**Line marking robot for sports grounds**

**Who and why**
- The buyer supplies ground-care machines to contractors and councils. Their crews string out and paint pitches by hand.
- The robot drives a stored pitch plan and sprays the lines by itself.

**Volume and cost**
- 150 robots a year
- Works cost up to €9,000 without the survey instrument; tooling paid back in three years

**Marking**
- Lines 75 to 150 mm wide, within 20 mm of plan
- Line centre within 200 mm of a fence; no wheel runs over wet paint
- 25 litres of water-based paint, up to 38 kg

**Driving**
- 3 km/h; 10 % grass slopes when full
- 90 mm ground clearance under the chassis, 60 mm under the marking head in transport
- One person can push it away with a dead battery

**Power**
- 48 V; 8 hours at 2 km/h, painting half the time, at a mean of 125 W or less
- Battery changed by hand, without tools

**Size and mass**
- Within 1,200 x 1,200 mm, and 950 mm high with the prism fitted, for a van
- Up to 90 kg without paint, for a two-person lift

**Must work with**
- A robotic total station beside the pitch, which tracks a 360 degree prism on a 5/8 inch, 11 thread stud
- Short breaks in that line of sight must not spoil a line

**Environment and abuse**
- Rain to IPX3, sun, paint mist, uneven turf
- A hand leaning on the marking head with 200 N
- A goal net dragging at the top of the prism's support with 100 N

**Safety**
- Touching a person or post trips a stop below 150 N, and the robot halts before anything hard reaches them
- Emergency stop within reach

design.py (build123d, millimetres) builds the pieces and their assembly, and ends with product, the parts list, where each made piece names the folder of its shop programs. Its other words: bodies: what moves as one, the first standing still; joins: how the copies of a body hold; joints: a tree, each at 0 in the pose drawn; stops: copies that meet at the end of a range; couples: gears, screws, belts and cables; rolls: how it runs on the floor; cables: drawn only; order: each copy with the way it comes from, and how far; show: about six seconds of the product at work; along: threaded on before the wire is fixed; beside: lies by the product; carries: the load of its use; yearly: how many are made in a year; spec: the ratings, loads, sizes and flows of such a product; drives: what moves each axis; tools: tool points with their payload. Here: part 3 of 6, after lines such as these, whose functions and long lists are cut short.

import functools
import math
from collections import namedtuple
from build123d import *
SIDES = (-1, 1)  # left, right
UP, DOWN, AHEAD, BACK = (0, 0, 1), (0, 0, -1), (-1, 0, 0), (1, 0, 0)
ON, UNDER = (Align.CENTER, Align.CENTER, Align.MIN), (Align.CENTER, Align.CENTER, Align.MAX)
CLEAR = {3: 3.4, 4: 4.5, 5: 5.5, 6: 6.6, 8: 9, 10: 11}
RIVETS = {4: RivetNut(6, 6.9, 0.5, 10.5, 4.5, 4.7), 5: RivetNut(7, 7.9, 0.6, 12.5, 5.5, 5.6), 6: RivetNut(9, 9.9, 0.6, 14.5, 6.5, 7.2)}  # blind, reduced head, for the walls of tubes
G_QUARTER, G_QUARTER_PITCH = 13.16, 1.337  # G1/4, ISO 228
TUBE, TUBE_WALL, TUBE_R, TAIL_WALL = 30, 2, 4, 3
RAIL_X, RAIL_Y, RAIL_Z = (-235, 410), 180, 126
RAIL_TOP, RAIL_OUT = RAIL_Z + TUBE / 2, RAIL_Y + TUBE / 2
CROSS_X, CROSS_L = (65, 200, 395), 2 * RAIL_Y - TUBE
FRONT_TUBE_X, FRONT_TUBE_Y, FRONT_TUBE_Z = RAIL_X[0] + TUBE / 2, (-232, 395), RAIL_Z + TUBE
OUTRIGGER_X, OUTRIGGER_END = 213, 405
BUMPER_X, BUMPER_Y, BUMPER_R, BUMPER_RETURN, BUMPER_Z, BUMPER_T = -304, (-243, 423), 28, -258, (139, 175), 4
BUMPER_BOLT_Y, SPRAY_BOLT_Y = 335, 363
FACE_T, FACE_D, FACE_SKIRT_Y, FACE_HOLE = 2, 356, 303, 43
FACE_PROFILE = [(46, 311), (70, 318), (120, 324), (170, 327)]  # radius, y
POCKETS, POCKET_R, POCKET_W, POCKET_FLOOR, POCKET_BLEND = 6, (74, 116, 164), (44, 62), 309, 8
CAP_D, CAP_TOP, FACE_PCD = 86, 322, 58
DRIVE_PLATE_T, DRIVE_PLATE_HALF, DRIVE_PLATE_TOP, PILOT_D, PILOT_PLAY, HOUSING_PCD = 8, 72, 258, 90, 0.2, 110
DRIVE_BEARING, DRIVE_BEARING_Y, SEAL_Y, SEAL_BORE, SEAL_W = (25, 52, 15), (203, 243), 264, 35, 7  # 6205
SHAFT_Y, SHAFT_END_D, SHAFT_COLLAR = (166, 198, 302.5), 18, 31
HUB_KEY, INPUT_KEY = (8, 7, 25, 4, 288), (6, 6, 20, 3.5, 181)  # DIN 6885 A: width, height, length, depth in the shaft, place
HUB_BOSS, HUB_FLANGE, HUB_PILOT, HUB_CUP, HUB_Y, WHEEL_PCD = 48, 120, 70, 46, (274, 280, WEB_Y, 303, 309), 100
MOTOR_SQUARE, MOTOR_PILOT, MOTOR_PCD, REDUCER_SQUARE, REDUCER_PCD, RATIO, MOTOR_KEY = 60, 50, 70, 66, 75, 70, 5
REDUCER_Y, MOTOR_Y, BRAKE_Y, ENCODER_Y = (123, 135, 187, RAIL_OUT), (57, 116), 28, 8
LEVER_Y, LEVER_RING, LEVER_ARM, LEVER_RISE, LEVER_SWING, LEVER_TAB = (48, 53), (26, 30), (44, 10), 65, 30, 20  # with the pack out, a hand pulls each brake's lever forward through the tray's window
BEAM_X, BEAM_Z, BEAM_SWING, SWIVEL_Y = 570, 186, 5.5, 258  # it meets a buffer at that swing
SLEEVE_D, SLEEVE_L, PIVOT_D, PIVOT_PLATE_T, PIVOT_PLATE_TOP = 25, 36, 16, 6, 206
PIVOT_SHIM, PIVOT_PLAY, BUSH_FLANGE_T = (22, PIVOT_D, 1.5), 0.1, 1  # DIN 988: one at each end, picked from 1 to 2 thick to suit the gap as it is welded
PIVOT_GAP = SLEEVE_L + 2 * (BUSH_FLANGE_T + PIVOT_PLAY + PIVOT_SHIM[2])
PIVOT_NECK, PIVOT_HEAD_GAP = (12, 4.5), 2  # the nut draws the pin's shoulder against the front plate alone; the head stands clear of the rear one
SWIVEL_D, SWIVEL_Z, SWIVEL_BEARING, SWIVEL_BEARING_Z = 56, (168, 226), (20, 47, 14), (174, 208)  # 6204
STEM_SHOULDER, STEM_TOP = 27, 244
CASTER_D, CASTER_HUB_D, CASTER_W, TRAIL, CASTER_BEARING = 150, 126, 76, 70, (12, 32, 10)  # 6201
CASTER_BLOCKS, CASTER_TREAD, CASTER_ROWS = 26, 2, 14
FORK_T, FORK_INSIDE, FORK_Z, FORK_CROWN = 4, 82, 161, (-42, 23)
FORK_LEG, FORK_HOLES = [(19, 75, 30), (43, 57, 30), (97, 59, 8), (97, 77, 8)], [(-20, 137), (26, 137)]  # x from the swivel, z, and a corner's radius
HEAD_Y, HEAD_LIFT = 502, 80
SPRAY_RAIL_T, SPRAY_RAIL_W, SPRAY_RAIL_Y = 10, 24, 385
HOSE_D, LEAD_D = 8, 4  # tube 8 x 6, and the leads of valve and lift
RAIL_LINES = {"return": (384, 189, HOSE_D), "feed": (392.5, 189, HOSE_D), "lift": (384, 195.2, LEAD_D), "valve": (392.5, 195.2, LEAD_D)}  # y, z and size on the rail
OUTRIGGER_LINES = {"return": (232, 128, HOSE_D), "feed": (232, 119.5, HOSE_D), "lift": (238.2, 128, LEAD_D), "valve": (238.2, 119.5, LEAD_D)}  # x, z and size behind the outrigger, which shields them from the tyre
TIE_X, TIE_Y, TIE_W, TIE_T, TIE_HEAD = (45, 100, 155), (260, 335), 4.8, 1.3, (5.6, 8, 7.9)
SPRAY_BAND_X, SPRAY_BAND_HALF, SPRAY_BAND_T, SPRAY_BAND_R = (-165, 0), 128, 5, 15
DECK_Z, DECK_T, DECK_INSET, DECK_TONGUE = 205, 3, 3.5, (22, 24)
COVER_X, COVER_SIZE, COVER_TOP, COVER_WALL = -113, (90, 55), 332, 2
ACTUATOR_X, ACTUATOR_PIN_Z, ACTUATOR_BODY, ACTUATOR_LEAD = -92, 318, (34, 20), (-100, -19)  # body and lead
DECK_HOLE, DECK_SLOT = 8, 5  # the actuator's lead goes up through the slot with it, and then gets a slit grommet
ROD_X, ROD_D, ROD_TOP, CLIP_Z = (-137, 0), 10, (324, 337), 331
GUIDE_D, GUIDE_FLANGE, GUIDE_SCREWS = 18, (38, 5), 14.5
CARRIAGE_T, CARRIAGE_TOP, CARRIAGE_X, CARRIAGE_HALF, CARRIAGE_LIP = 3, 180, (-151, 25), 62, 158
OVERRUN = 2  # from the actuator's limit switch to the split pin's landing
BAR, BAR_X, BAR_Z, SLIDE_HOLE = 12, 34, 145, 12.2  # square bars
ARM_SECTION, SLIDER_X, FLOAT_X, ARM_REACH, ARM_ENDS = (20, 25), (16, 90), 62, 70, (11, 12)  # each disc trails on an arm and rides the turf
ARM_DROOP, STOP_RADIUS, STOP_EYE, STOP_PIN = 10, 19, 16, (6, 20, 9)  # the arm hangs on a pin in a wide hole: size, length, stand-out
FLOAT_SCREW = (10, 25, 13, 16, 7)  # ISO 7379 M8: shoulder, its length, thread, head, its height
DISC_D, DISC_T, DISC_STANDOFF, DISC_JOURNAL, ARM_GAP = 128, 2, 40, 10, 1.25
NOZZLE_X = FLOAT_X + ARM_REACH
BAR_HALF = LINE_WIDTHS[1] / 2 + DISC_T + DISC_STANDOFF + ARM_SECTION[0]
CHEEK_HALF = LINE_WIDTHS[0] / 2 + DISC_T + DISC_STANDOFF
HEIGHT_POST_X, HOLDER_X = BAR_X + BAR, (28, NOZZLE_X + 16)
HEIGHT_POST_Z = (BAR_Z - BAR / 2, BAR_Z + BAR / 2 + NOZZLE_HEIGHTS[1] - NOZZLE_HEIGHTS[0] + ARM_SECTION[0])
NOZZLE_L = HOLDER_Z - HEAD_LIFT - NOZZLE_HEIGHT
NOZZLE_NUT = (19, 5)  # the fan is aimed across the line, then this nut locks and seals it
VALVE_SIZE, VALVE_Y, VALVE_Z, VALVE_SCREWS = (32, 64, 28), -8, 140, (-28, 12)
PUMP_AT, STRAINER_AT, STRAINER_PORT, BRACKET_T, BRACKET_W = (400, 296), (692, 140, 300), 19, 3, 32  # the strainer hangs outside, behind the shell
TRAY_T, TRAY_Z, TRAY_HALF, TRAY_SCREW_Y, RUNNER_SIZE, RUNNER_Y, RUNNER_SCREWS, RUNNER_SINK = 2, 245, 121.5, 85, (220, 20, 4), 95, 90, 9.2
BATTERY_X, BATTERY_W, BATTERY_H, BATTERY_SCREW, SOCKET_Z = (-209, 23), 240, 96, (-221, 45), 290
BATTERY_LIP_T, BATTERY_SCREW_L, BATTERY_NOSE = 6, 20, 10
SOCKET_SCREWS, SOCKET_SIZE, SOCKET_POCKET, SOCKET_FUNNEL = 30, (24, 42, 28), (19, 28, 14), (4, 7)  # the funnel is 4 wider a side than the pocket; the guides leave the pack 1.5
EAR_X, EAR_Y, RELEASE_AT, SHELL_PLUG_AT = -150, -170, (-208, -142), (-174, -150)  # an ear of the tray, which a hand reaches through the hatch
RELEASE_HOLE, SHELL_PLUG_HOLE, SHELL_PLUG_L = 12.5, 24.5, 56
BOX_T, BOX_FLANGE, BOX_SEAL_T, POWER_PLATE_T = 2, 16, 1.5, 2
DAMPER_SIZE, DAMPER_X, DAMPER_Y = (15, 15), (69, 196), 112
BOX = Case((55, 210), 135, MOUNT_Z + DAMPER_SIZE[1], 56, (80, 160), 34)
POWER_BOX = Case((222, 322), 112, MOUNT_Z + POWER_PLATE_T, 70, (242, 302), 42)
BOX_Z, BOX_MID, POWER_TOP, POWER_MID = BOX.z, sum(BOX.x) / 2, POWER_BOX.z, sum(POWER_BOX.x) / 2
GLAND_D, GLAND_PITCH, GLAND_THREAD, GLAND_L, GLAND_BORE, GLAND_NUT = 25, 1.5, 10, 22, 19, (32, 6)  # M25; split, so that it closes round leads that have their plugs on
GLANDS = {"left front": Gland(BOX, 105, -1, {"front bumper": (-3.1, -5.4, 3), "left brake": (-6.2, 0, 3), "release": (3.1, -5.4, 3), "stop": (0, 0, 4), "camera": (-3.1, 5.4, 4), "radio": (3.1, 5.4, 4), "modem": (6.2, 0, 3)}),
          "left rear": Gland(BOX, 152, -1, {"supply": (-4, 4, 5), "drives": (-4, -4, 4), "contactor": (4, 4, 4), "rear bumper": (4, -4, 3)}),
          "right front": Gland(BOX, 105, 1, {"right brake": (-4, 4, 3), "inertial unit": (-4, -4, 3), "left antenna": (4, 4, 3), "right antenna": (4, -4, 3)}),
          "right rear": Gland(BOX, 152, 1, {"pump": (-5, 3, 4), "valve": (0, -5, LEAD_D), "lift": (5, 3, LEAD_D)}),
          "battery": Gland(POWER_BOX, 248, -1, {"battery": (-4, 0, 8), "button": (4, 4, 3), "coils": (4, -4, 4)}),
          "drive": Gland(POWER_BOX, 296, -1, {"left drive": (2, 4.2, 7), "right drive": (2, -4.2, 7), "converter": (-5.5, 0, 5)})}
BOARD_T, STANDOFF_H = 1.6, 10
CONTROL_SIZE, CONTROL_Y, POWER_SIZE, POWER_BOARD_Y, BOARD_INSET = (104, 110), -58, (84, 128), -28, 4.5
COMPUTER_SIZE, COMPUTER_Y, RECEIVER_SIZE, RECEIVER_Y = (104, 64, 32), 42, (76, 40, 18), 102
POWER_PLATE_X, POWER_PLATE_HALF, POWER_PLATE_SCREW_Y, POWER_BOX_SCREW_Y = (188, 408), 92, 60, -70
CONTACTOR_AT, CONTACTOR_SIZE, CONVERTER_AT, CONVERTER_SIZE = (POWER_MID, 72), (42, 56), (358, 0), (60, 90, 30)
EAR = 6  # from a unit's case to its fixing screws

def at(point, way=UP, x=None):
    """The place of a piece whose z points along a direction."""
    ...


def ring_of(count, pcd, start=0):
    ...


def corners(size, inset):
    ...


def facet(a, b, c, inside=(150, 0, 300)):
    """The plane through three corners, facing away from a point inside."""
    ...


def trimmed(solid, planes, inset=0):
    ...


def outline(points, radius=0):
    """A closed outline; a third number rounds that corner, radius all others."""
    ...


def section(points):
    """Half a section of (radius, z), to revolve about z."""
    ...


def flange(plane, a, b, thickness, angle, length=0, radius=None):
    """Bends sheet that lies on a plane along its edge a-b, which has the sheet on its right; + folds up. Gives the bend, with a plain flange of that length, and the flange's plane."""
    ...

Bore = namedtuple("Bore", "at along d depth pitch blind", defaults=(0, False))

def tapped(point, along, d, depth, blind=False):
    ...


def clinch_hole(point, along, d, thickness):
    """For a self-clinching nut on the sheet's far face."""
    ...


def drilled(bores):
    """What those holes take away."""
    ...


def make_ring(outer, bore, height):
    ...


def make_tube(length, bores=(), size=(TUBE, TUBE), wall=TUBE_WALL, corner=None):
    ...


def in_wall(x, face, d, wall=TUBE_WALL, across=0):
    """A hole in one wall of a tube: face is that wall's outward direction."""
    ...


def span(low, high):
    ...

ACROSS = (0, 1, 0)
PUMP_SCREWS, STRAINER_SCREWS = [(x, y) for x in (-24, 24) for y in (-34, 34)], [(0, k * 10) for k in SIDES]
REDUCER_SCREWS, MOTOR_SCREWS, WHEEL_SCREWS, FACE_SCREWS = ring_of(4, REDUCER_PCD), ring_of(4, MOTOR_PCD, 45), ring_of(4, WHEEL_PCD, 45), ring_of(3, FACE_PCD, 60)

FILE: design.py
@functools.cache
def wheel_face_body(inset=0):
    """The dished face with its pockets, solid down to the forming table."""
    r, low = FACE_D / 2, FACE_SKIRT_Y - 12
    half = [(x, y, 40) for x, y in FACE_PROFILE] + [(r - 1.7, FACE_PROFILE[-1][1], 4), (r + 0.8, low - inset - 6)]
    (near, knee, far), (narrow, wide) = POCKET_R, POCKET_W
    inside, top = (knee, 0, POCKET_FLOOR + 8), FACE_PROFILE[-1][1]
    walls = [facet((near, 0, POCKET_FLOOR), (near, 1, POCKET_FLOOR), (knee, 0, POCKET_FLOOR), inside), facet((knee, 0, POCKET_FLOOR), (knee, 1, POCKET_FLOOR), (far, 0, top), inside),
             facet((near, 0, POCKET_FLOOR), (near, 1, POCKET_FLOOR), (near - 14, 0, POCKET_FLOOR + 10), inside),
             *[facet((near, k * narrow / 2 - k * 3, POCKET_FLOOR), (far, k * wide / 2, top), (near, k * (narrow / 2 + 5), POCKET_FLOOR + 10), inside) for k in SIDES]]
    with BuildPart() as pocket:
        add(trimmed(Solid.make_box(160, 120, 60, Plane((40, -60, 290))), walls, -inset))
        fillet(pocket.edges().filter_by(Axis.Y).group_by(Axis.Z)[0], 2 * POCKET_BLEND + inset)
        flanks = pocket.faces().sort_by(lambda f: abs(f.center().Y) * (f.normal_at().Z < -0.1))[-2:]
        fillet([edge for flank in flanks for edge in flank.edges().group_by(Axis.Z)[0]], POCKET_BLEND + inset)
    with BuildPart() as face:
        with BuildSketch(Plane.XZ):
            add(outline(half + [(-p[0], *p[1:]) for p in reversed(half)]))
            if inset:
                offset(amount=-inset)
            with Locations((0, low)):
                Rectangle(r + 5, 60, align=Align.MIN, mode=Mode.INTERSECT)
        revolve(axis=Axis.Z)
        with PolarLocations(0, POCKETS):
            add(pocket.part, mode=Mode.SUBTRACT)
    return face.part


FACE_BORES = [Bore((x, y, FACE_PROFILE[0][1]), DOWN, CLEAR[4], FACE_T) for x, y in FACE_SCREWS] + [Bore((0, 0, FACE_PROFILE[0][1]), DOWN, FACE_HOLE, FACE_T)]


def make_wheel_face():
    with BuildPart() as face:
        add(wheel_face_body())
        add(wheel_face_body(FACE_T), mode=Mode.SUBTRACT)
        split(bisect_by=Plane.XY.offset(FACE_SKIRT_Y))
        add(drilled(FACE_BORES), mode=Mode.SUBTRACT)
    return face.part


def make_wheel_cap():
    """Four sprung fingers catch behind the face's centre hole."""
    r, rest, hole, under = CAP_D / 2, FACE_PROFILE[0][1] + 0.1, FACE_HOLE / 2, HUB_Y[4] - 0.1
    with BuildPart() as cap:
        revolve(section([(0, CAP_TOP), (r - 5, CAP_TOP, 1.5), (r - 4, CAP_TOP - 3), (r, CAP_TOP - 4, 2), (r, rest), (r - 2, rest), (r - 2, CAP_TOP - 6), (r - 6, CAP_TOP - 5), (r - 7, CAP_TOP - 2), (0, CAP_TOP - 2)]), Axis.Z)
        finger = section([(hole - 1.7, CAP_TOP - 1), (hole - 0.2, CAP_TOP - 1), (hole - 0.2, under), (hole + 0.6, under - 0.4), (hole - 0.7, under - 3.5), (hole - 1.7, under - 3.5)])
        for angle in range(-15, 345, 90):
            revolve(finger.rotate(Axis.Z, angle), Axis.Z, 30)
    return cap.part


def square_flange(side, across_corners):
    with BuildSketch() as flat:
        Rectangle(side, side)
        Circle(across_corners / 2, mode=Mode.INTERSECT)
    return flat.sketch


def make_reducer_case():
    back, body, front, face = REDUCER_Y
    with BuildPart() as case:
        extrude(Plane.XY.offset(back) * square_flange(MOTOR_SQUARE, 80), amount=body - back)
        extrude(Plane.XY.offset(front) * square_flange(REDUCER_SQUARE, PILOT_D - 2).rotate(Axis.Z, 45), amount=face - front)
        revolve(section([(0, body), (30, body), (30, front), (MOTOR_PILOT / 2 - 0.01, front), (MOTOR_PILOT / 2 - 0.01, face + 3), (0, face + 3)]), Axis.Z)
        revolve(section([(0, back), (MOTOR_PILOT / 2, back), (MOTOR_PILOT / 2, back + 3.5), (10, back + 3.5), (10, back + 5.9), (12.03, back + 5.9), (12.03, 160), (17.53, 160), (17.53, 190.1), (15.03, 190.1), (15.03, face + 3), (0, face + 3)]), Axis.Z, mode=Mode.SUBTRACT)
        add(drilled([*[Bore((x, y, front), UP, CLEAR[6], face - front) for x, y in REDUCER_SCREWS], *[tapped((x, y, back), UP, 4, body - back) for x, y in MOTOR_SCREWS]]), mode=Mode.SUBTRACT)
    return case.part


def make_reducer_output():
    with BuildPart() as output:
        revolve(section([(0, 160.1), (17.5, 160.1), (17.5, 190), (15, 190), (15, SHAFT_Y[1] - 1), (SHAFT_END_D / 2 + 0.5, SHAFT_Y[1] - 1), (SHAFT_END_D / 2, SHAFT_Y[1] - 1.5), (SHAFT_END_D / 2, SHAFT_Y[0] - 2), (0, SHAFT_Y[0] - 2)]), Axis.Z)
        with Locations((0, 0, SHAFT_Y[0] - 2)):
            Box(SHAFT_END_D / 2 + 2.8, INPUT_KEY[0], 40, align=(Align.MIN, Align.CENTER, Align.MIN), mode=Mode.SUBTRACT)
    return output.part


def make_reducer_input():
    with BuildPart() as sun:
        revolve(section([(7, REDUCER_Y[0] + 6), (12, REDUCER_Y[0] + 6), (12, 159.9), (0, 159.9), (0, 152), (7, 152)]), Axis.Z)
        with Locations((4.65, 0, 152)):
            Box(9.3, MOTOR_KEY, 30, align=UNDER, mode=Mode.SUBTRACT)
    return sun.part


def make_motor_stator():
    (back, front), face = MOTOR_Y, REDUCER_Y[0]
    with BuildPart() as stator:
        with BuildSketch(Plane.XY.offset(back)):
            add(square_flange(MOTOR_SQUARE, 80))
            with Locations(*ring_of(4, MOTOR_PCD + 6, 45)):
                Circle(8, mode=Mode.SUBTRACT)
        extrude(amount=front - back)
        extrude(Plane.XY.offset(front) * square_flange(MOTOR_SQUARE, 80), amount=face - front)
        with Locations((0, 0, face)):
            Cylinder(MOTOR_PILOT / 2 - 0.01, 3, align=ON)
        with Locations((MOTOR_SQUARE / 2, 0, back + 16)):
            Box(16, 18, 20)  # power plug
        revolve(section([(0, back), (4.03, back), (4.03, back + 8), (16.4, back + 8), (16.4, front - 2), (7.03, front - 2), (7.03, face + 3), (0, face + 3)]), Axis.Z, mode=Mode.SUBTRACT)
        add(drilled([Bore((x, y, front), UP, CLEAR[4], face - front) for x, y in MOTOR_SCREWS]), mode=Mode.SUBTRACT)
    return stator.part


def make_motor_rotor():
    back, front = MOTOR_Y
    with BuildPart() as rotor:
        revolve(section([(0, ENCODER_Y + 5), (4, ENCODER_Y + 5), (4, back + 8.1), (16, back + 8.1), (16, front - 2.1), (7, front - 2.1), (7, 150), (0, 150)]), Axis.Z)
        with Locations((4.5, 0, 148)):
            Box(9, MOTOR_KEY, 18, align=UNDER)
    return rotor.part


def make_motor_brake():
    """Its lever runs in a groove, and a notch in that ends the swing. The cam, its detent and the lever's switch lie inside."""
    (low, high), groove, notch = LEVER_Y, LEVER_RING[0], LEVER_SWING + LEVER_TAB
    with BuildPart() as brake:
        revolve(section([(4.2, BRAKE_Y), (28, BRAKE_Y, 1), (28, low), (groove, low), (groove, high), (28, high), (28, MOTOR_Y[0]), (4.2, MOTOR_Y[0])]), Axis.Z)
        revolve(section([(groove - 4, low), (groove + 1, low), (groove + 1, high), (groove - 4, high)]).rotate(Axis.Z, 180 - notch / 2), Axis.Z, notch, mode=Mode.SUBTRACT)
        with Locations((28, 0, BRAKE_Y + 10)):
            Box(12, 10, 10)
    return brake.part


def make_brake_lever():
    """About the axle and its own middle: x ahead, y up. The brake is on."""
    (bore, outside), (reach, width), half = LEVER_RING, LEVER_ARM, span(*LEVER_Y)[0] / 2 - 0.05
    with BuildPart() as lever:
        with BuildSketch():
            Circle(outside)
            with PolarLocations(reach / 2, 1, LEVER_RISE):
                SlotOverall(reach, width)
            Circle(bore + 0.05, mode=Mode.SUBTRACT)
        extrude(amount=half, both=True)
        revolve(section([(bore - 3.5, -half), (bore + 1, -half), (bore + 1, half), (bore - 3.5, half)]).rotate(Axis.Z, 180 + (LEVER_SWING - LEVER_TAB) / 2), Axis.Z, LEVER_TAB)
    return lever.part


def make_motor_encoder():
    with BuildPart() as encoder:
        revolve(section([(0, ENCODER_Y), (25, ENCODER_Y, 3), (25, BRAKE_Y), (4.2, BRAKE_Y), (4.2, ENCODER_Y + 4), (0, ENCODER_Y + 4)]), Axis.Z)
        with Locations((25, 0, ENCODER_Y + 10)):
            Box(18, 12, 12)
    return encoder.part


def make_shaft_seal():
    r, lip = DRIVE_BEARING[1] / 2, SEAL_BORE / 2
    with BuildPart() as seal:
        revolve(section([(r, 0), (r, SEAL_W), (r - 1.8, SEAL_W), (r - 1.8, 1.8), (lip + 2.4, 1.8), (lip + 2.4, 6), (lip + 1, 6), (lip, 4.8), (lip + 0.9, 1.6), (lip, 0.3), (lip, 0)]), Axis.Z)
    return seal.part


def make_circlip(groove, thickness):
    """DIN 472, sprung into its groove."""
    r = groove / 2
    with BuildPart() as ring:
        with BuildSketch():
            Circle(r)
            with Locations((0, -0.9)):
                Circle(r - 3.7, mode=Mode.SUBTRACT)
            with Locations(*[(k * 6.2, 4.2 - r) for k in SIDES]):
                Circle(2.6)
                Circle(1.2, mode=Mode.SUBTRACT)
            Rectangle(7.4, groove, align=(Align.CENTER, Align.MAX), mode=Mode.SUBTRACT)
        extrude(amount=thickness)
    return ring.part


# ---------------------------------------------------------------- Rear beam and casters: heights are the robot's, x and y from the swivel
BEAM_HALF = SWIVEL_Y - math.sqrt((SWIVEL_D / 2) ** 2 - (TUBE / 2 - 1) ** 2)
BEAM_VENT_D, BEAM_VENT_Y = 4, 170  # each half is welded shut, and breathes and drains through its underside
BEAM_BORES = [Bore((0, TUBE / 2, 0), (0, -1, 0), SLEEVE_D, TUBE), *[in_wall(k * BEAM_VENT_Y, DOWN, BEAM_VENT_D, TAIL_WALL) for k in SIDES]]
PIVOT_BUSH = (16, 18, 17, 24)  # bore, outside, length, flange


def make_rear_beam():
    """Its ends are coped to the swivel housings."""
    with BuildPart() as beam:
        add(make_tube(2 * BEAM_HALF, BEAM_BORES, wall=TAIL_WALL))
        with Locations(*[(k * SWIVEL_Y, 0) for k in SIDES]):
            Cylinder(SWIVEL_D / 2 + 0.1, 2 * TUBE, mode=Mode.SUBTRACT)
    return beam.part


SLEEVE_OUTSIDE = [(SLEEVE_D / 2 - 0.6, SLEEVE_L / 2), (SLEEVE_D / 2 - 0.1, SLEEVE_L / 2 - 0.5), (SLEEVE_D / 2 - 0.1, -SLEEVE_L / 2)]


def make_pivot_sleeve():
    with BuildPart() as sleeve:
        revolve(section([*SLEEVE_OUTSIDE, (PIVOT_BUSH[1] / 2, -SLEEVE_L / 2), (PIVOT_BUSH[1] / 2, SLEEVE_L / 2)]), Axis.Z)
    return sleeve.part


PIVOT_SHANK, PIVOT_R, PIVOT_NECK_R = PIVOT_HEAD_GAP + PIVOT_PLATE_T + PIVOT_GAP, PIVOT_D / 2 - 0.02, PIVOT_NECK[0] / 2 - 0.02
PIVOT_RELIEF_Z, PIVOT_TIP = PIVOT_SHANK + PIVOT_NECK[1], PIVOT_SHANK + PIVOT_PLATE_T + 21
PIVOT_PIN = [(PIVOT_NECK_R - 1, PIVOT_TIP), (PIVOT_NECK_R, PIVOT_TIP - 1), (PIVOT_NECK_R, PIVOT_SHANK), (PIVOT_R - 0.3, PIVOT_SHANK), (PIVOT_R, PIVOT_SHANK - 1), (PIVOT_R, 0), (12.5, 0), (12.5, -7)]
PIVOT_FLATS, PIVOT_RELIEF = 19, (9.4, 3.15)  # the relief at the thread's end: diameter, width


def make_pivot_pin():
    """z from under its head; a plain neck for the front plate and an M12 thread at the tip, two spanner flats on the head."""
    with BuildPart() as pin:
        revolve(section([(0, PIVOT_PIN[0][1]), *PIVOT_PIN, (0, PIVOT_PIN[-1][1])]), Axis.Z)
        add(Pos(0, 0, PIVOT_RELIEF_Z) * make_ring(PIVOT_D, *PIVOT_RELIEF), mode=Mode.SUBTRACT)
        with Locations(*[(k * (PIVOT_FLATS / 2 + 3), 0, -2) for k in SIDES]):
            Box(6, 30, 6, align=UNDER, mode=Mode.SUBTRACT)
    return pin.part


SWIVEL_CLIP, SWIVEL_SHOULDER = (49.5, 1.75, 1.85), SWIVEL_BEARING_Z[1] + SWIVEL_BEARING[2]  # DIN 472
SWIVEL_OUTSIDE = [(SWIVEL_D / 2 - 0.6, SWIVEL_Z[0]), (SWIVEL_D / 2, SWIVEL_Z[0] + 0.6), (SWIVEL_D / 2, SWIVEL_Z[1])]
SWIVEL_SEAT = SWIVEL_BEARING[1] / 2 - 0.01  # N7
SWIVEL_INSIDE = [(SWIVEL_SEAT + 0.8, SWIVEL_Z[0]), (SWIVEL_SEAT, SWIVEL_Z[0] + 0.8), (SWIVEL_SEAT, SWIVEL_SHOULDER), (20.5, SWIVEL_SHOULDER), (20.5, SWIVEL_Z[1])]


def make_swivel_housing():
    with BuildPart() as housing:
        revolve(section(SWIVEL_OUTSIDE + SWIVEL_INSIDE[::-1]), Axis.Z)
        with Locations((0, 0, SWIVEL_BEARING_Z[0])):
            Cylinder(SWIVEL_CLIP[0] / 2, SWIVEL_CLIP[2], align=UNDER, mode=Mode.SUBTRACT)
    return housing.part


SWIVEL_SPACER = (25, SWIVEL_BEARING[0] + 0.5, SWIVEL_BEARING_Z[1] - SWIVEL_BEARING_Z[0] - SWIVEL_BEARING[2])
WHEEL_SPACER, AXLE_TUBE = (18, 12.2, (FORK_INSIDE - CASTER_W) / 2), (18, 12.2, CASTER_W - 2 * CASTER_BEARING[2])


def make_swivel_spacer():
    return make_ring(*SWIVEL_SPACER)


def make_wheel_spacer():
    return make_ring(*WHEEL_SPACER)


def make_axle_spacer():
    return make_ring(*AXLE_TUBE)


STEM_R, STEM_SPIGOT = SWIVEL_BEARING[0] / 2 - 0.01, 19.8
CASTER_STEM = [(7, STEM_TOP), (8, STEM_TOP - 1), (8, SWIVEL_SHOULDER - 4), (STEM_R - 1, SWIVEL_SHOULDER - 4), (STEM_R, SWIVEL_SHOULDER - 5), (STEM_R, SWIVEL_BEARING_Z[0]), (STEM_SHOULDER / 2, SWIVEL_BEARING_Z[0]), (STEM_SHOULDER / 2, FORK_Z + FORK_T)]


def make_caster_stem():
    """An M16 thread at its top; its spigot is welded into the fork from below."""
    with BuildPart() as stem:
        revolve(section([(0, STEM_TOP), *CASTER_STEM, (STEM_SPIGOT / 2, FORK_Z + FORK_T), (STEM_SPIGOT / 2, FORK_Z - 3), (0, FORK_Z - 3)]), Axis.Z)
    return stem.part


def make_caster_fork():
    t, base, (front, back), half = FORK_T, Plane.XY.offset(FORK_Z), FORK_CROWN, FORK_INSIDE / 2 - 5
    with BuildPart() as fork:
        extrude(base * outline([(front, -half), (back, -half), (back, half), (front, half)]), amount=t)
        for k in SIDES:
            ends = [(front, k * half), (back, k * half)][::k]
            bend, leg = flange(base, *ends, t, -90, radius=5)
            add(bend)
            on_leg = lambda x, z: tuple(leg.to_local_coords(Vector(x, leg.origin.Y, z)))[:2]
            extrude(leg * outline([(*on_leg(front, leg.origin.Z), 0), (*on_leg(front, leg.origin.Z - 9), 4), *[(*on_leg(x, z), r) for x, z, r in FORK_LEG], (*on_leg(back, leg.origin.Z - 3), 0), (*on_leg(back, leg.origin.Z), 0)], 8), amount=t)
        add(drilled([Bore((0, 0, FORK_Z + t), DOWN, STEM_SPIGOT + 0.2, t), Bore((TRAIL, -50, CASTER_D / 2), ACROSS, 12.3, 100), *[Bore((x - 3, -50, z - 2), ACROSS, 5, 100) for x, z in FORK_HOLES]]), mode=Mode.SUBTRACT)
    return fork.part


CASTER_SEAT_R = CASTER_BEARING[1] / 2 - 0.045  # pressed in against a shoulder; the spacers and the axle bolt keep it there
CASTER_SEAT = [(CASTER_BEARING[1] / 2 + 0.5, CASTER_W / 2), (CASTER_SEAT_R, CASTER_W / 2 - 0.5), (CASTER_SEAT_R, AXLE_TUBE[2] / 2), (12.5, AXLE_TUBE[2] / 2)]
CASTER_RIM = [(CASTER_HUB_D / 2 - 1, CASTER_W / 2), (CASTER_HUB_D / 2, CASTER_W / 2 - 1)]


def make_caster_hub():
    half = CASTER_SEAT[::-1] + CASTER_RIM
    with BuildPart() as hub:
        revolve(section(half + [(r, -z) for r, z in reversed(half)]), Axis.Z)
    return hub.part


def make_caster_tyre():
    """Round shoulders, and three staggered rows of blocks."""
    bore, r, half = CASTER_HUB_D / 2 + 0.05, CASTER_D / 2, CASTER_W / 2 - 1
    profile = lambda radius: section([(bore, -half), (radius, -half, 8), (radius, half, 8), (bore, half)])
    with BuildPart() as grooves:
        for low, high, stagger in ((-half - 1, -CASTER_ROWS, 0), (-CASTER_ROWS, CASTER_ROWS, 0.5), (CASTER_ROWS, half + 1, 0)):
            with BuildSketch(Plane.XY.offset(low)):
                with PolarLocations(r, CASTER_BLOCKS, 360 / CASTER_BLOCKS * (stagger + 0.25)):
                    Trapezoid(8.5, 2 * CASTER_TREAD, 55, rotation=90)
            extrude(amount=high - low)
    with BuildPart() as tyre:
        revolve(profile(r), Axis.Z)
        for z in (-CASTER_ROWS, CASTER_ROWS):
            revolve(section([(r - CASTER_TREAD - 0.5, z - 1.2), (r + 1, z - 2.4), (r + 1, z + 2.4), (r - CASTER_TREAD - 0.5, z + 1.2)]), Axis.Z, mode=Mode.SUBTRACT)
        add(grooves.part, mode=Mode.SUBTRACT)
    return tyre.part


def make_rubber_mount(d, height, thread, stud, socket=0):
    with BuildPart() as mount:
        revolve(section([(0, -stud), (thread / 2, -stud), (thread / 2, 0), (d / 2, 0), (d / 2, height, 0.5), (0, height)]), Axis.Z)
        if socket:
            with Locations((0, 0, height)):
                Hole(thread / 2, socket)
    return mount.part


def make_flanged_bush(bore, outside, length, rim):
    end = BUSH_FLANGE_T - length
    with BuildPart() as bush:
        revolve(section([(bore / 2 + 0.02, BUSH_FLANGE_T), (rim / 2, BUSH_FLANGE_T), (rim / 2, 0), (outside / 2, 0), (outside / 2, end + 0.6), (outside / 2 - 0.3, end), (bore / 2 + 0.02, end)]), Axis.Z)
    return bush.part


# ---------------------------------------------------------------- Spray head: x and z are the robot's, y counts from the nozzle
SPRAY_RAIL_Z = BUMPER_Z[1]
BAND_Z = SPRAY_RAIL_Z + SPRAY_RAIL_T
DECK_TOP = DECK_Z + DECK_T
RAIL_SPACER = (20, CLEAR[8], SPRAY_RAIL_Z - RAIL_TOP)
SPRAY_BOLTS = [(FRONT_TUBE_X, SPRAY_BOLT_Y), (OUTRIGGER_X, SPRAY_RAIL_Y)]
SPRAY_RAIL_BORES = [Bore((x, y, BAND_Z), DOWN, CLEAR[8], SPRAY_RAIL_T) for x, y in SPRAY_BOLTS]


def make_spray_rail():
    """In the robot's coordinates, from the bumper back to the outrigger."""
    h, (front, rear) = SPRAY_RAIL_W / 2, SPRAY_BOLTS
    knee = (SPRAY_BAND_X[0] + 35, SPRAY_RAIL_Y)
    with BuildPart() as rail:
        with BuildSketch(Plane.XY.offset(SPRAY_RAIL_Z)):
            add(outline([(front[0] - 15, front[1] - h - 2), (knee[0], knee[1] - h, 80), (rear[0] + 14, rear[1] - h), (rear[0] + 14, rear[1] + h), (knee[0] - 25, knee[1] + h, 40), (front[0] - 15, front[1] + h - 2)], 4))
        extrude(amount=SPRAY_RAIL_T)
        add(drilled(SPRAY_RAIL_BORES), mode=Mode.SUBTRACT)
    return rail.part


def make_tie(centre, size, lines, head_at):
    """Drawn tight round a bar and what runs on it."""
    with BuildSketch() as bundle:
        with Locations(centre):
            Rectangle(*size)
        for *place, d in lines.values():
            with Locations(tuple(place)):
                RegularPolygon(d / 2, 8, major_radius=False)
        make_hull()
    with BuildPart() as tie:
        with BuildSketch():
            add(bundle.sketch)
            offset(amount=TIE_T)
            add(bundle.sketch, mode=Mode.SUBTRACT)
        extrude(amount=TIE_W / 2, both=True)
        with Locations(head_at):
            Box(*TIE_HEAD)
    return tie.part


def make_cable_tie():
    """x and y are the robot's y and z."""
    y, z = SPRAY_RAIL_Y, SPRAY_RAIL_Z + SPRAY_RAIL_T / 2
    return make_tie((y, z), (SPRAY_RAIL_W, SPRAY_RAIL_T), RAIL_LINES, (y - SPRAY_RAIL_W / 2 - TIE_HEAD[0] / 2, z))


def make_outrigger_tie():
    """x and y are the robot's x and z."""
    return make_tie((OUTRIGGER_X, RAIL_Z), (TUBE, TUBE), OUTRIGGER_LINES, Location((OUTRIGGER_X + 6, RAIL_TOP + TIE_HEAD[0] / 2), (0, 0, 90)))


def make_rail_spacer():
    return make_ring(*RAIL_SPACER)


def make_spray_band():
    t, base, half, height = SPRAY_BAND_T, Plane((SPRAY_BAND_X[0], 0, BAND_Z), x_dir=(0, 1, 0), z_dir=BACK), SPRAY_BAND_HALF - SPRAY_BAND_R - SPRAY_BAND_T, DECK_Z - BAND_Z
    with BuildPart() as band:
        extrude(base * outline([(-half, 0), (half, 0), (half, height), (-half, height)]), amount=t)
        for a, b in (((-half, 0), (-half, height)), ((half, height), (half, 0))):
            add(flange(base, a, b, t, 90, SPRAY_BAND_X[1] - SPRAY_BAND_X[0] - SPRAY_BAND_R - t, SPRAY_BAND_R)[0])
    return band.part


GUIDE_SCREW_AT = [(x, k * GUIDE_SCREWS) for x in ROD_X for k in SIDES]
DECK_BORES = [tapped((x, y, DECK_Z), UP, 3, DECK_T) for x, y in GUIDE_SCREW_AT]


def make_spray_deck():
    front, back, half, (tongue, wide) = SPRAY_BAND_X[0] + DECK_INSET, SPRAY_BAND_X[1], SPRAY_BAND_HALF - DECK_INSET, DECK_TONGUE
    with BuildPart() as deck:
        with BuildSketch(Plane.XY.offset(DECK_Z)):
            add(outline([(front, -half, 17), (back, -half), (back, -wide), (tongue, -wide, 8), (tongue, wide, 8), (back, wide), (back, half), (front + 62, half), (front + 62, half + 7), (front + 6, half + 7), (front + 6, half - 5), (front, half - 11)], 1.5))
            with Locations(*[(x, 0) for x in ROD_X]):
                Circle(GUIDE_D / 2 + 0.1, mode=Mode.SUBTRACT)
            with Locations((ACTUATOR_X, 0)):
                RectangleRounded(ACTUATOR_BODY[0] + 0.6, ACTUATOR_BODY[1] + 0.6, 2, mode=Mode.SUBTRACT)
            with Locations(ACTUATOR_LEAD):
                Circle(DECK_HOLE / 2, mode=Mode.SUBTRACT)
                Rectangle(DECK_SLOT, -ACTUATOR_LEAD[1], align=(Align.CENTER, Align.MIN), mode=Mode.SUBTRACT)
        extrude(amount=DECK_T)
        add(drilled(DECK_BORES), mode=Mode.SUBTRACT)
    return deck.part


COVER_L, COVER_MID = span(DECK_TOP, COVER_TOP - COVER_WALL)
COVER_BORES = [Bore((ACTUATOR_PIN_Z - COVER_MID, k * COVER_SIZE[1] / 2, COVER_X - ACTUATOR_X), (0, -k, 0), 5, COVER_WALL) for k in SIDES]


def make_lift_cover():
    return make_tube(COVER_L, COVER_BORES, COVER_SIZE[::-1], COVER_WALL)


def make_cover_cap():
    with BuildPart() as cap:
        with BuildSketch():
            RectangleRounded(*COVER_SIZE, 2 * COVER_WALL)
        extrude(amount=COVER_WALL)
    return cap.part


GUIDE_TOP = CLIP_Z - 1 - HEAD_LIFT - OVERRUN
GUIDE_OUTSIDE = [(GUIDE_D / 2 - 1, GUIDE_TOP), (GUIDE_D / 2, GUIDE_TOP - 1), (GUIDE_D / 2, DECK_Z), (GUIDE_FLANGE[0] / 2, DECK_Z), (GUIDE_FLANGE[0] / 2, DECK_Z - GUIDE_FLANGE[1])]
GUIDE_BORES = [Bore((0, k * GUIDE_SCREWS, DECK_Z), DOWN, CLEAR[3], GUIDE_FLANGE[1]) for k in SIDES]


def make_rod_guide():
    with BuildPart() as guide:
        revolve(section([(ROD_D / 2, GUIDE_TOP), *GUIDE_OUTSIDE, (ROD_D / 2 + 0.5, GUIDE_OUTSIDE[-1][1]), (ROD_D / 2, GUIDE_OUTSIDE[-1][1] + 0.5)]), Axis.Z)
        add(drilled(GUIDE_BORES), mode=Mode.SUBTRACT)
    return guide.part


ROD_R = ROD_D / 2 - 0.05
ROD_BORES = [[tapped((0, 0, CARRIAGE_TOP), UP, 6, 12, True)], [tapped((0, 0, CARRIAGE_TOP), UP, 6, 12, True), Bore((0, -ROD_D / 2, CLIP_Z), ACROSS, 2.1, ROD_D)]]


def make_guide_rod(k):
    with BuildPart() as rod:
        revolve(section([(0, CARRIAGE_TOP), (ROD_R, CARRIAGE_TOP), (ROD_R, ROD_TOP[k] - 1), (ROD_R - 1, ROD_TOP[k]), (0, ROD_TOP[k])]), Axis.Z)
        add(drilled(ROD_BORES[k]), mode=Mode.SUBTRACT)
    return rod.part


def make_front_rod():
    return make_guide_rod(0)


def make_rear_rod():
    return make_guide_rod(1)


def make_split_pin():
    """ISO 1234, its eye toward +x, its legs spread behind the rod."""
    r, bend, spread = 0.9, 2, math.radians(60)
    with BuildPart() as pin:
        for k in SIDES:
            with BuildSketch(Plane.YZ.offset(ROD_D / 2 + 2)) as wire:
                Circle(r)
                Rectangle(2 * r, 2 * r, align=(Align.MAX if k > 0 else Align.MIN, Align.CENTER), mode=Mode.SUBTRACT)
            knee = Vector(-ROD_D / 2 - bend * math.sin(spread), k * bend * (1 - math.cos(spread)))
            with BuildLine() as leg:
                straight = Line((ROD_D / 2 + 2, 0), (-ROD_D / 2, 0))
                turn = TangentArc(straight @ 1, knee, tangent=(-1, 0))
                Line(knee, knee + (turn % 1) * 5)
            sweep(wire.sketch, leg.line)
        with Locations((ROD_D / 2 + 4.4, 0, 0)):
            Torus(3.2, 0.8)
    return pin.part


def make_actuator_body():
    with BuildPart() as body:
        with BuildSketch(Plane.XY.offset(DECK_Z - 3)):
            RectangleRounded(*ACTUATOR_BODY, 3)
        extrude(amount=ACTUATOR_PIN_Z - DECK_Z - 5)
        with BuildSketch(Plane.XZ):
            with Locations((0, ACTUATOR_PIN_Z - 4)):
                SlotOverall(22, 14, rotation=90)
            with Locations((0, ACTUATOR_PIN_Z)):
                Circle(2.55, mode=Mode.SUBTRACT)
        extrude(amount=ACTUATOR_BODY[1] / 2, both=True)
        with Locations((0, 0, DECK_Z - 3)):
            Cylinder(6.05, 104, align=ON, mode=Mode.SUBTRACT)
    return body.part


def make_actuator_rod():
    with BuildPart() as rod:
        with Locations((0, 0, CARRIAGE_TOP)):
            Cylinder(6, DECK_Z + 101 - CARRIAGE_TOP, align=ON)
            Cylinder(3, 14, align=ON, mode=Mode.SUBTRACT)
    return rod.part


CARRIAGE_SCREW_X = (ROD_X[0], ACTUATOR_X, ROD_X[1])
VALVE_SCREW_Z = CARRIAGE_LIP + 6


def make_carriage():
    t, base, front, back = CARRIAGE_T, Plane.XY.offset(CARRIAGE_TOP - CARRIAGE_T), CARRIAGE_X[0] + 2 * CARRIAGE_T, CARRIAGE_X[1]
    half, start, neck = CHEEK_HALF - 2 * t, -25, 24
    with BuildPart() as carriage:
        with BuildSketch(base):
            add(outline([(front, -CARRIAGE_HALF), (front + 8, -CARRIAGE_HALF), (front + 40, -neck, 10), (start - 30, -neck, 10), (start, 6 - half), (start, -half), (back, -half),
                         (back, half), (start, half), (start, half - 6), (start - 30, neck, 10), (front + 40, neck, 10), (front + 8, CARRIAGE_HALF), (front, CARRIAGE_HALF)]))
        extrude(amount=t)
        add(flange(base, (front, -CARRIAGE_HALF), (front, CARRIAGE_HALF), t, -90, CARRIAGE_TOP - 2 * t - CARRIAGE_LIP + 2)[0])
        for k in SIDES:
            bend, cheek = flange(base, *[(start, k * half), (back, k * half)][::k], t, -90)
            add(bend)
            on_cheek = lambda x, z: tuple(cheek.to_local_coords(Vector(x, cheek.origin.Y, z)))[:2]
            top, low = cheek.origin.Z, BAR_Z - 13
            with BuildSketch(cheek):
                add(outline([on_cheek(start, top), on_cheek(start, top - 14), (*on_cheek(back - 8, low), 6), (*on_cheek(BAR_X + 11, low), 5), (*on_cheek(BAR_X + 11, BAR_Z + 13), 5), (*on_cheek(back, top - 10), 2), on_cheek(back, top)]))
                with Locations(on_cheek(BAR_X, BAR_Z)):
                    Rectangle(SLIDE_HOLE, SLIDE_HOLE, mode=Mode.SUBTRACT)
            extrude(amount=t)
        add(drilled(CARRIAGE_BORES), mode=Mode.SUBTRACT)
    return carriage.part


CARRIAGE_BORES = [*[Bore((CARRIAGE_X[0], y, VALVE_SCREW_Z), BACK, CLEAR[4], CARRIAGE_T) for y in VALVE_SCREWS], *[Bore((x, 0, CARRIAGE_TOP), DOWN, CLEAR[6], CARRIAGE_T) for x in CARRIAGE_SCREW_X]]


def make_bar(length, size, bores, square_hole=None):
    """Solid bar along x about its middle; square_hole is the plane of a broached hole."""
    with BuildPart() as bar:
        Box(length, *size)
        add(drilled(bores), mode=Mode.SUBTRACT)
        if square_hole:
            with BuildSketch(square_hole):
                Rectangle(SLIDE_HOLE, SLIDE_HOLE)
            extrude(amount=max(size), both=True, mode=Mode.SUBTRACT)
    return bar.part


HEIGHT_POST_L, HEIGHT_POST_MID = span(*HEIGHT_POST_Z)
SLIDER_L, SLIDER_MID = span(*SLIDER_X)
ARM_L, ARM_MID = span(-ARM_ENDS[0], ARM_REACH + ARM_ENDS[1])  # from its pivot
HOLDER_L, HOLDER_MID = span(*HOLDER_X)
DISC_BUSH = (DISC_JOURNAL, 12, 10, 18)
FLOAT_RANGE = 4 * math.degrees(math.asin((STOP_EYE - STOP_PIN[0]) / 4 / STOP_RADIUS))
STOP_PIN_AT = Vector(FLOAT_X, 0, 0) + Vector(STOP_RADIUS, 0, 0).rotate(Axis.Y, ARM_DROOP - FLOAT_RANGE / 2)  # z from the bar
ARM_NEAR = -ARM_SECTION[0] / 2
WIDTH_BAR_BORES = [tapped((k * BAR_HALF, 0, 0), (-k, 0, 0), 6, 12, True) for k in SIDES]
HEIGHT_POST_BORES = [tapped((HEIGHT_POST_L / 2, 0, 0), AHEAD, 6, 12, True)]
SLIDER_BORES = [tapped((-SLIDER_L / 2, 0, 0), BACK, 4, BAR_X - SLIDER_X[0]), tapped((FLOAT_X - SLIDER_MID, ARM_NEAR, 0), ACROSS, 8, ARM_SECTION[0]),
                Bore((STOP_PIN_AT.X - SLIDER_MID, ARM_NEAR, STOP_PIN_AT.Z), ACROSS, STOP_PIN[0], ARM_SECTION[0])]
ARM_BORES = [Bore((x - ARM_MID, ARM_NEAR, 0), ACROSS, d, ARM_SECTION[0]) for x, d in ((0, DISC_BUSH[1]), (ARM_REACH, DISC_BUSH[1]), (STOP_RADIUS, STOP_EYE))]
HOLDER_BORES = [tapped((HEIGHT_POST_X - HOLDER_MID, ARM_SECTION[1] / 2, 0), (0, -1, 0), 4, ARM_SECTION[1] / 2), Bore((NOZZLE_X - HOLDER_MID, 0, ARM_SECTION[0] / 2), DOWN, G_QUARTER, ARM_SECTION[0], G_QUARTER_PITCH)]


def make_width_bar():
    return make_bar(2 * BAR_HALF, (BAR, BAR), WIDTH_BAR_BORES)


def make_height_post():
    return make_bar(HEIGHT_POST_L, (BAR, BAR), HEIGHT_POST_BORES)


def make_arm_slider():
    return make_bar(SLIDER_L, ARM_SECTION, SLIDER_BORES, Plane((BAR_X - SLIDER_MID, 0, 0), x_dir=(1, 0, 0), z_dir=ACROSS))


def make_disc_arm():
    return make_bar(ARM_L, ARM_SECTION, ARM_BORES)


def make_float_screw():
    """A shoulder screw; z from the shoulder's end toward the head."""
    d, shoulder, thread_l, head, height = FLOAT_SCREW
    with BuildPart() as screw:
        revolve(section([(0, -thread_l), (3.2, -thread_l), (4, 0.8 - thread_l), (4, 0), (d / 2 - 0.015, 0), (d / 2 - 0.015, shoulder), (head / 2, shoulder), (head / 2, shoulder + height, 0.8), (0, shoulder + height)]), Axis.Z)
        with BuildSketch(Plane.XY.offset(shoulder + height)):
            RegularPolygon(2.5, 6, major_radius=False)
        extrude(amount=-4, mode=Mode.SUBTRACT)
    return screw.part


def make_nozzle_holder():
    return make_bar(HOLDER_L, ARM_SECTION[::-1], HOLDER_BORES, Plane((HEIGHT_POST_X - HOLDER_MID, 0, 0)))


def make_disc():
    return make_ring(DISC_D, 8.2, DISC_T)

ARM_FACES = [DISC_T + DISC_STANDOFF - ARM_GAP - width for width in (ARM_SECTION[0], 0)]  # from the disc's inner face
DISC_CLIP_Z = ARM_FACES[1] + 1.3
DISC_AXLE = [(DISC_JOURNAL / 2 - 0.8, DISC_CLIP_Z + 3.5), (DISC_JOURNAL / 2 - 0.02, DISC_CLIP_Z + 2.7), (DISC_JOURNAL / 2 - 0.02, ARM_FACES[0] - 1.1), (8, ARM_FACES[0] - 1.1), (8, DISC_T)]


def make_disc_axle():
    """z from the disc's inner face; a groove for an E-clip at its end."""
    with BuildPart() as axle:
        revolve(section([(0, DISC_AXLE[0][1]), *DISC_AXLE, (4, DISC_T), (4, 0), (0, 0)]), Axis.Z)
        revolve(section([(4, DISC_CLIP_Z), (6, DISC_CLIP_Z), (6, DISC_CLIP_Z + 1.1), (4, DISC_CLIP_Z + 1.1)]), Axis.Z, mode=Mode.SUBTRACT)
    return axle.part


def make_nozzle_body():
    """A long G1/4 thread up, an anti-drip valve to the rear, a bayonet cap below; z from the holder's underside."""
    hexagon = -NOZZLE_NUT[1] - 2
    with BuildPart() as body:
        with BuildSketch(Plane.XY.offset(hexagon)):
            RegularPolygon(9.5, 6, major_radius=False)
        extrude(amount=-4)
        revolve(section([(0, 8), (G_QUARTER / 2, 8), (G_QUARTER / 2, hexagon), (8, hexagon), (8, -27), (12, -27), (12, 4 - NOZZLE_L), (0, 4 - NOZZLE_L)]), Axis.Z)
        with Locations(at((0, 0, -19), BACK)):
            add(Solid.revolve(section([(0, 0), (7, 0), (7, 14), (10.5, 14), (10.5, 24, 2), (0, 24)]), 360, Axis.Z))
        with Locations((0, 0, 9 - NOZZLE_L)):
            Box(4, 36, 10)
        Hole(2.5)
    return body.part


def make_nozzle_tip():
    with BuildPart() as tip:
        revolve(section([(0.6, -4), (4.5, -4, 1), (4.5, 0), (2.5, 0), (0.6, -2.5)]), Axis.Z)
        extrude(section([(-1, -4.01), (1, -4.01), (0, -2.6)]), amount=6, both=True, mode=Mode.SUBTRACT)  # the slit that spreads the fan
    return tip.part


VALVE_PORTS, VALVE_COIL = (-20, 0, 20), 22  # return, inlet, nozzle


def make_paint_valve():
    """Its front lies on x = 0; three push-in ports face the rear."""
    depth, width, height = VALVE_SIZE
    with BuildPart() as valve:
        with Locations((depth / 2, 0, 0)):
            Box(depth, width, height + 2, align=ON)
        fillet(valve.edges().filter_by(Axis.X), 5)
        with Locations(*[at((depth, y, 10), BACK) for y in VALVE_PORTS]):
            Cylinder(7, 12, align=ON)
        with BuildSketch(Plane.XZ.offset(width / 2)):  # coil
            with Locations((depth / 2, height / 2 + 2)):
                RectangleRounded(24, 22, 4)
        extrude(amount=VALVE_COIL)
        add(drilled([*[Bore((depth + 12, y, 10), AHEAD, HOSE_D, 26) for y in VALVE_PORTS], *[tapped((0, y - VALVE_Y, VALVE_SCREW_Z - VALVE_Z), BACK, 4, 10) for y in VALVE_SCREWS]]), mode=Mode.SUBTRACT)
    return valve.part


def make_pump():
    """Foot, diaphragm head and motor; it lies along x with its ports upward."""
    with BuildPart() as pump:
        with BuildSketch():
            RectangleRounded(66, 84, 8)
        extrude(amount=4)
        with Locations((0, 0, 4)):
            Box(30, 36, 16, align=ON)
        with BuildSketch(Plane.YZ.offset(-78)):
            with Locations((0, 36)):
                RectangleRounded(60, 60, 12)
        extrude(amount=42)
        with Locations(at((-36, 0, 36), BACK)):
            add(Solid.revolve(section([(0, 0), (26, 0), (26, 92, 5), (8, 92), (8, 97), (0, 97)]), 360, Axis.Z))
        with Locations(*[(-62, k * 16, 66) for k in SIDES]):
            Cylinder(7, 12, align=ON)
        add(drilled([*[Bore((-62, k * 16, 78), DOWN, HOSE_D, 24) for k in SIDES], *[Bore((x, y, 4), DOWN, CLEAR[4], 4) for x, y in PUMP_SCREWS]]), mode=Mode.SUBTRACT)
    return pump.part


def make_strainer():
    """Inline strainer that hangs by its head, with a screw-off bowl below; its ports lie along x."""
    with BuildPart() as strainer:
        revolve(section([(0, 0), (17, 0), (17, -30), (19, -30), (19, -40), (16, -40), (16, -78, 8), (0, -78)]), Axis.Z)
        with Locations((0, 0, -STRAINER_PORT)):
            Cylinder(7.5, 46, rotation=(0, 90, 0))
        add(drilled([Bore((23, 0, -STRAINER_PORT), AHEAD, HOSE_D, 46), Bore((0, 0, -14), DOWN, 26, 56), *[tapped((x, y, 0), DOWN, 4, 9) for x, y in STRAINER_SCREWS]]), mode=Mode.SUBTRACT)
    return strainer.part


# ---------------------------------------------------------------- Battery and electrics
TRAY_X = [x - TUBE / 2 - RIVETS[5].proud for x in (FRONT_TUBE_X, CROSS_X[0])]  # its legs lie on the heads of rivet nuts
RUNNER_X = sum(BATTERY_X) / 2
BATTERY_Z, BATTERY_LIP_Z = TRAY_Z + RUNNER_SIZE[2], TRAY_Z + RIVETS[5].proud
RUNNER_SCREW_AT = [(RUNNER_X + i * RUNNER_SCREWS, j * RUNNER_Y) for i in SIDES for j in SIDES]
BATTERY_SCREW_AT = [(BATTERY_SCREW[0], k * BATTERY_SCREW[1]) for k in SIDES]
TRAY_BORES = [*[clinch_hole((x, y, TRAY_Z), DOWN, 4, TRAY_T) for x, y in RUNNER_SCREW_AT], *[Bore((x, y, TRAY_Z), DOWN, RIVETS[5].hole, TRAY_T) for x, y in BATTERY_SCREW_AT]]


def make_battery_tray():
    """In the robot's coordinates: side guides, a leg at the front, two at the rear, a wall for the socket, and an ear on the left."""
    t, base, half = TRAY_T, Plane.XY.offset(TRAY_Z - TRAY_T), TRAY_HALF - TRAY_T
    front, back, wall, legs = TRAY_X[0] + t, TRAY_X[1] - 2 * t, 42, (50, 112)
    with BuildPart() as tray:
        with BuildSketch(base):
            with Locations((span(front, back)[1], 0)):
                Rectangle(back - front, 2 * half)
                RectangleRounded(190, 130, 20, mode=Mode.SUBTRACT)
            with Locations(*[(back, k * (wall + legs[0]) / 2) for k in SIDES]):
                SlotOverall(14, legs[0] - wall, mode=Mode.SUBTRACT)
            with Locations(*[(x, k * half) for x, k in ((x, k) for x in (front, back) for k in SIDES)]):
                Rectangle(20, 2 * (half - legs[1]), mode=Mode.SUBTRACT)
            add(outline([(front + 10, -half), (front + 10, EAR_Y, 6), (EAR_X, EAR_Y, 6), (EAR_X, -half)]))
            for place, hole in ((RELEASE_AT, RELEASE_HOLE), (SHELL_PLUG_AT, SHELL_PLUG_HOLE)):
                with Locations(place):
                    Circle(hole / 2, mode=Mode.SUBTRACT)
        extrude(amount=t)
        for k in SIDES:
            add(flange(base, *[(front + 10 if k > 0 else EAR_X + 2 * t, k * half), (back - 10, k * half)][::k], t, 90, 22)[0])
            add(flange(base, *[(back, k * legs[1]), (back, k * legs[0])][::k], t, -90, TRAY_Z - 2 * t - RAIL_Z + 11)[0])
        add(flange(base, (back, wall), (back, -wall), t, 90, SOCKET_Z - TRAY_Z + 18)[0])
        add(flange(base, (front, -legs[1]), (front, legs[1]), t, -90, TRAY_Z - 2 * t - FRONT_TUBE_Z + 11)[0])
        add(drilled([*TRAY_BORES, *[Bore((x - t, k * TRAY_SCREW_Y, z), BACK, CLEAR[5], t) for x, z in zip(TRAY_X, (FRONT_TUBE_Z, RAIL_Z)) for k in SIDES], Bore((TRAY_X[0] - t, 0, 205), BACK, 30, t),
                     *[Bore((TRAY_X[1] - t, k * SOCKET_SCREWS, SOCKET_Z), BACK, CLEAR[4], t) for k in SIDES], Bore((TRAY_X[1] - t, 0, SOCKET_Z), BACK, 20, t)]), mode=Mode.SUBTRACT)
    return tray.part


def make_runner():
    with BuildPart() as runner:
        with BuildSketch():
            RectangleRounded(*RUNNER_SIZE[:2], 5)
        extrude(amount=RUNNER_SIZE[2])
        with Locations(*[(k * RUNNER_SCREWS, 0, RUNNER_SIZE[2]) for k in SIDES]):
            CounterSinkHole(CLEAR[4] / 2, RUNNER_SINK / 2, counter_sink_angle=90)
    return runner.part


def make_battery():
    """A cased pack with a grip and a fixing lip at the front, and its plug at the rear; in the robot's coordinates."""
    length, mid = span(*BATTERY_X)
    with BuildPart() as pack:
        with Locations((mid, 0, BATTERY_Z)):
            Box(length, BATTERY_W, BATTERY_H, align=ON)
        fillet(pack.edges().filter_by(Axis.Z).group_by(Axis.X)[-1], BATTERY_NOSE)  # these corners lead it in between the guides
        fillet(pack.edges().filter_by(Plane.XY).filter_by(lambda edge: edge.center().X > BATTERY_X[0] + 1), 6)
        with Locations((BATTERY_X[0] - 10, 0, BATTERY_LIP_Z)):
            Box(22, 2 * BATTERY_SCREW[1] + 26, BATTERY_LIP_T, align=ON)
        with BuildSketch(Plane.XY.offset(BATTERY_Z + 56)):
            with Locations((BATTERY_X[0], 0)):
                RectangleRounded(76, 130, 14)
                RectangleRounded(56, 106, 6, mode=Mode.SUBTRACT)
        extrude(amount=16)
        with BuildSketch(Plane.YZ.offset(BATTERY_X[1])):
            with Locations((0, SOCKET_Z)):
                Rectangle(SOCKET_POCKET[1] - 0.4, SOCKET_POCKET[2] - 0.4)
        extrude(amount=SOCKET_POCKET[0] - 1)
        chamfer(pack.edges().group_by(Axis.X)[-1], 1)
        add(drilled([Bore((x, y, BATTERY_LIP_Z), UP, CLEAR[5], BATTERY_LIP_T) for x, y in BATTERY_SCREW_AT]), mode=Mode.SUBTRACT)
    return pack.part


def make_battery_socket():
    """Its back lies on x = 0."""
    (depth, width, height), (deep, *pocket), (flare, lead_in) = SOCKET_SIZE, SOCKET_POCKET, SOCKET_FUNNEL
    with BuildPart() as socket:
        Box(depth, width, height, align=(Align.MAX, Align.CENTER, Align.CENTER))
        Box(7, 2 * SOCKET_SCREWS + 12, 14, align=(Align.MAX, Align.CENTER, Align.CENTER))
        Cylinder(9, 8, rotation=(0, 90, 0), align=ON)
        with Locations((-depth, 0, 0)):
            Box(2 * deep, *pocket, mode=Mode.SUBTRACT)
        for x, wider in ((-depth, 2 * flare), (lead_in - depth, 0)):
            with BuildSketch(Plane.YZ.offset(x)):
                Rectangle(pocket[0] + wider, pocket[1] + wider)
        loft(mode=Mode.SUBTRACT)
        add(drilled([tapped((0, k * SOCKET_SCREWS, 0), AHEAD, 4, 7) for k in SIDES]), mode=Mode.SUBTRACT)
    return socket.part


def make_release_switch():
    """A booted toggle; its shoulder lies on z = 0."""
    with BuildPart() as switch:
        Box(28, 16, 18, align=UNDER)
        revolve(section([(0, 0), (6, 0), (6, 11), (3, 14), (2.5, 28, 2), (0, 28)]), Axis.Z)
    return switch.part


SHELL_SOCKET_THREADS, SHELL_SOCKET_BACK = (24, 20), 22  # in the tray, and for the plug's ring


def make_shell_socket():
    body, nose = (d / 2 for d in SHELL_SOCKET_THREADS)
    with BuildPart() as socket:
        revolve(section([(0, -SHELL_SOCKET_BACK), (10, -SHELL_SOCKET_BACK), (10, -12), (body, -12), (body, 0), (15, 0), (15, 3), (nose, 3), (nose, 15), (0, 15)]), Axis.Z)
    return socket.part


def make_shell_plug():
    nose = SHELL_SOCKET_THREADS[1] / 2
    with BuildPart() as plug:
        revolve(section([(nose, 5), (14, 5), (14, 22, 1), (12, 22), (12, SHELL_PLUG_L - 12), (10, SHELL_PLUG_L), (0, SHELL_PLUG_L), (0, 15), (nose, 15)]), Axis.Z)
    return plug.part


CONTROL_BOARD = Location((BOX_MID, CONTROL_Y, BOX_Z + STANDOFF_H), (0, 0, 180))  # each row of plugs lies across from its glands
POWER_BOARD = Pos(POWER_MID, POWER_BOARD_Y, POWER_TOP + STANDOFF_H)
CONTROL_HOLES = [(BOX_MID + x, CONTROL_Y + y) for x, y in corners(CONTROL_SIZE, BOARD_INSET)]
POWER_HOLES = [(POWER_MID + x, POWER_BOARD_Y + y) for x, y in corners(POWER_SIZE, BOARD_INSET)]
BOX_UNIT_SCREWS = [(BOX_MID + k * (size[0] / 2 + EAR), y) for size, y in ((COMPUTER_SIZE, COMPUTER_Y), (RECEIVER_SIZE, RECEIVER_Y)) for k in SIDES]
CONTACTOR_SCREWS = [(CONTACTOR_AT[0] + k * (CONTACTOR_SIZE[0] / 2 + EAR), CONTACTOR_AT[1]) for k in SIDES]
POWER_BOX_SCREWS = [(x, POWER_BOX_SCREW_Y) for x, _ in CONTACTOR_SCREWS]
DAMPERS = [(x, k * DAMPER_Y) for x in DAMPER_X for k in SIDES]
BOX_FLOOR, POWER_FLOOR, STANDOFF_HOLE = BOX_Z + BOX_T, POWER_TOP + BOX_T, 4.2
GLAND_SEATS = {name: at((x, side * case.half, case.z + case.gland_z), (0, side, 0)) for name, (case, x, side, _) in GLANDS.items()}


def lid_screws(case):
    return [(x, k * (case.half + BOX_FLANGE / 2 + 3)) for x in case.lid_screw_x for k in SIDES]


def lid_bores(case):
    return [clinch_hole((x, y, case.z + case.height), DOWN, 4, BOX_T) for x, y in lid_screws(case)]


BOX_BORES = [*[clinch_hole((x, y, BOX_FLOOR), DOWN, 3, BOX_T) for x, y in BOX_UNIT_SCREWS], *lid_bores(BOX)]
POWER_BOX_BORES = lid_bores(POWER_BOX)


def make_box(case, screws, standoffs, bores):
    """In the robot's coordinates: four walls, and a flange for the lid on each end wall."""
    t, base = BOX_T, Plane.XY.offset(case.z)
    front, back, half, relief = case.x[0] + 2 * t, case.x[1] - 2 * t, case.half - 2 * t, 1.5  # a bead of sealant, which isn't drawn, closes each corner
    glands = [Bore(tuple(place.position), tuple(-place.z_axis.direction), GLAND_D + 0.2, t) for name, place in GLAND_SEATS.items() if GLANDS[name].case == case]
    with BuildPart() as box:
        with BuildSketch(base):
            with Locations((sum(case.x) / 2, 0)):
                Rectangle(back - front, 2 * half - 2 * relief)
                Rectangle(back - front - 2 * relief, 2 * half)
            with Locations(*screws):
                Circle(CLEAR[4] / 2, mode=Mode.SUBTRACT)
            with Locations(*standoffs):
                Circle(STANDOFF_HOLE / 2, mode=Mode.SUBTRACT)
        extrude(amount=t)
        for k, x in zip(SIDES, (front, back)):
            add(flange(base, (x, k * (half - relief)), (x, k * (relief - half)), t, 90, case.height - 2 * t)[0])
            bend, wall = flange(base, *[(front + relief, k * half), (back - relief, k * half)][::k], t, 90, case.height - 4 * t)
            add(bend)
            add(flange(wall, (0, case.height - 4 * t), (back - front - 2 * relief, case.height - 4 * t), t, -90, BOX_FLANGE)[0])
        add(drilled(bores + glands), mode=Mode.SUBTRACT)
    return box.part


def make_seal(case):
    length, mid = span(*case.x)
    with BuildPart() as seal:
        with BuildSketch():
            RectangleRounded(length, 2 * (case.half + BOX_T + BOX_FLANGE), 3)
            RectangleRounded(length - 16, 2 * case.half - 12, 6, mode=Mode.SUBTRACT)
            with Locations(*[(x - mid, y) for x, y in lid_screws(case)]):
                Circle(WASHERS[5][0] / 2 + 0.2, mode=Mode.SUBTRACT)  # a washer lies here, and the lid is screwed down on it
        extrude(amount=BOX_SEAL_T)
    return seal.part


def make_lid(case):
    t, (length, mid), half = BOX_T, span(*case.x), case.half + BOX_T + BOX_FLANGE
    with BuildPart() as lid:
        with BuildSketch():
            Rectangle(length, 2 * half)
            with Locations(*[(x - mid, y) for x, y in lid_screws(case)]):
                Circle(CLEAR[4] / 2, mode=Mode.SUBTRACT)
        extrude(amount=t)
        for k in SIDES:
            add(flange(Plane.XY, (k * length / 2, k * half), (k * length / 2, -k * half), t, -90, 10)[0])
    return lid.part
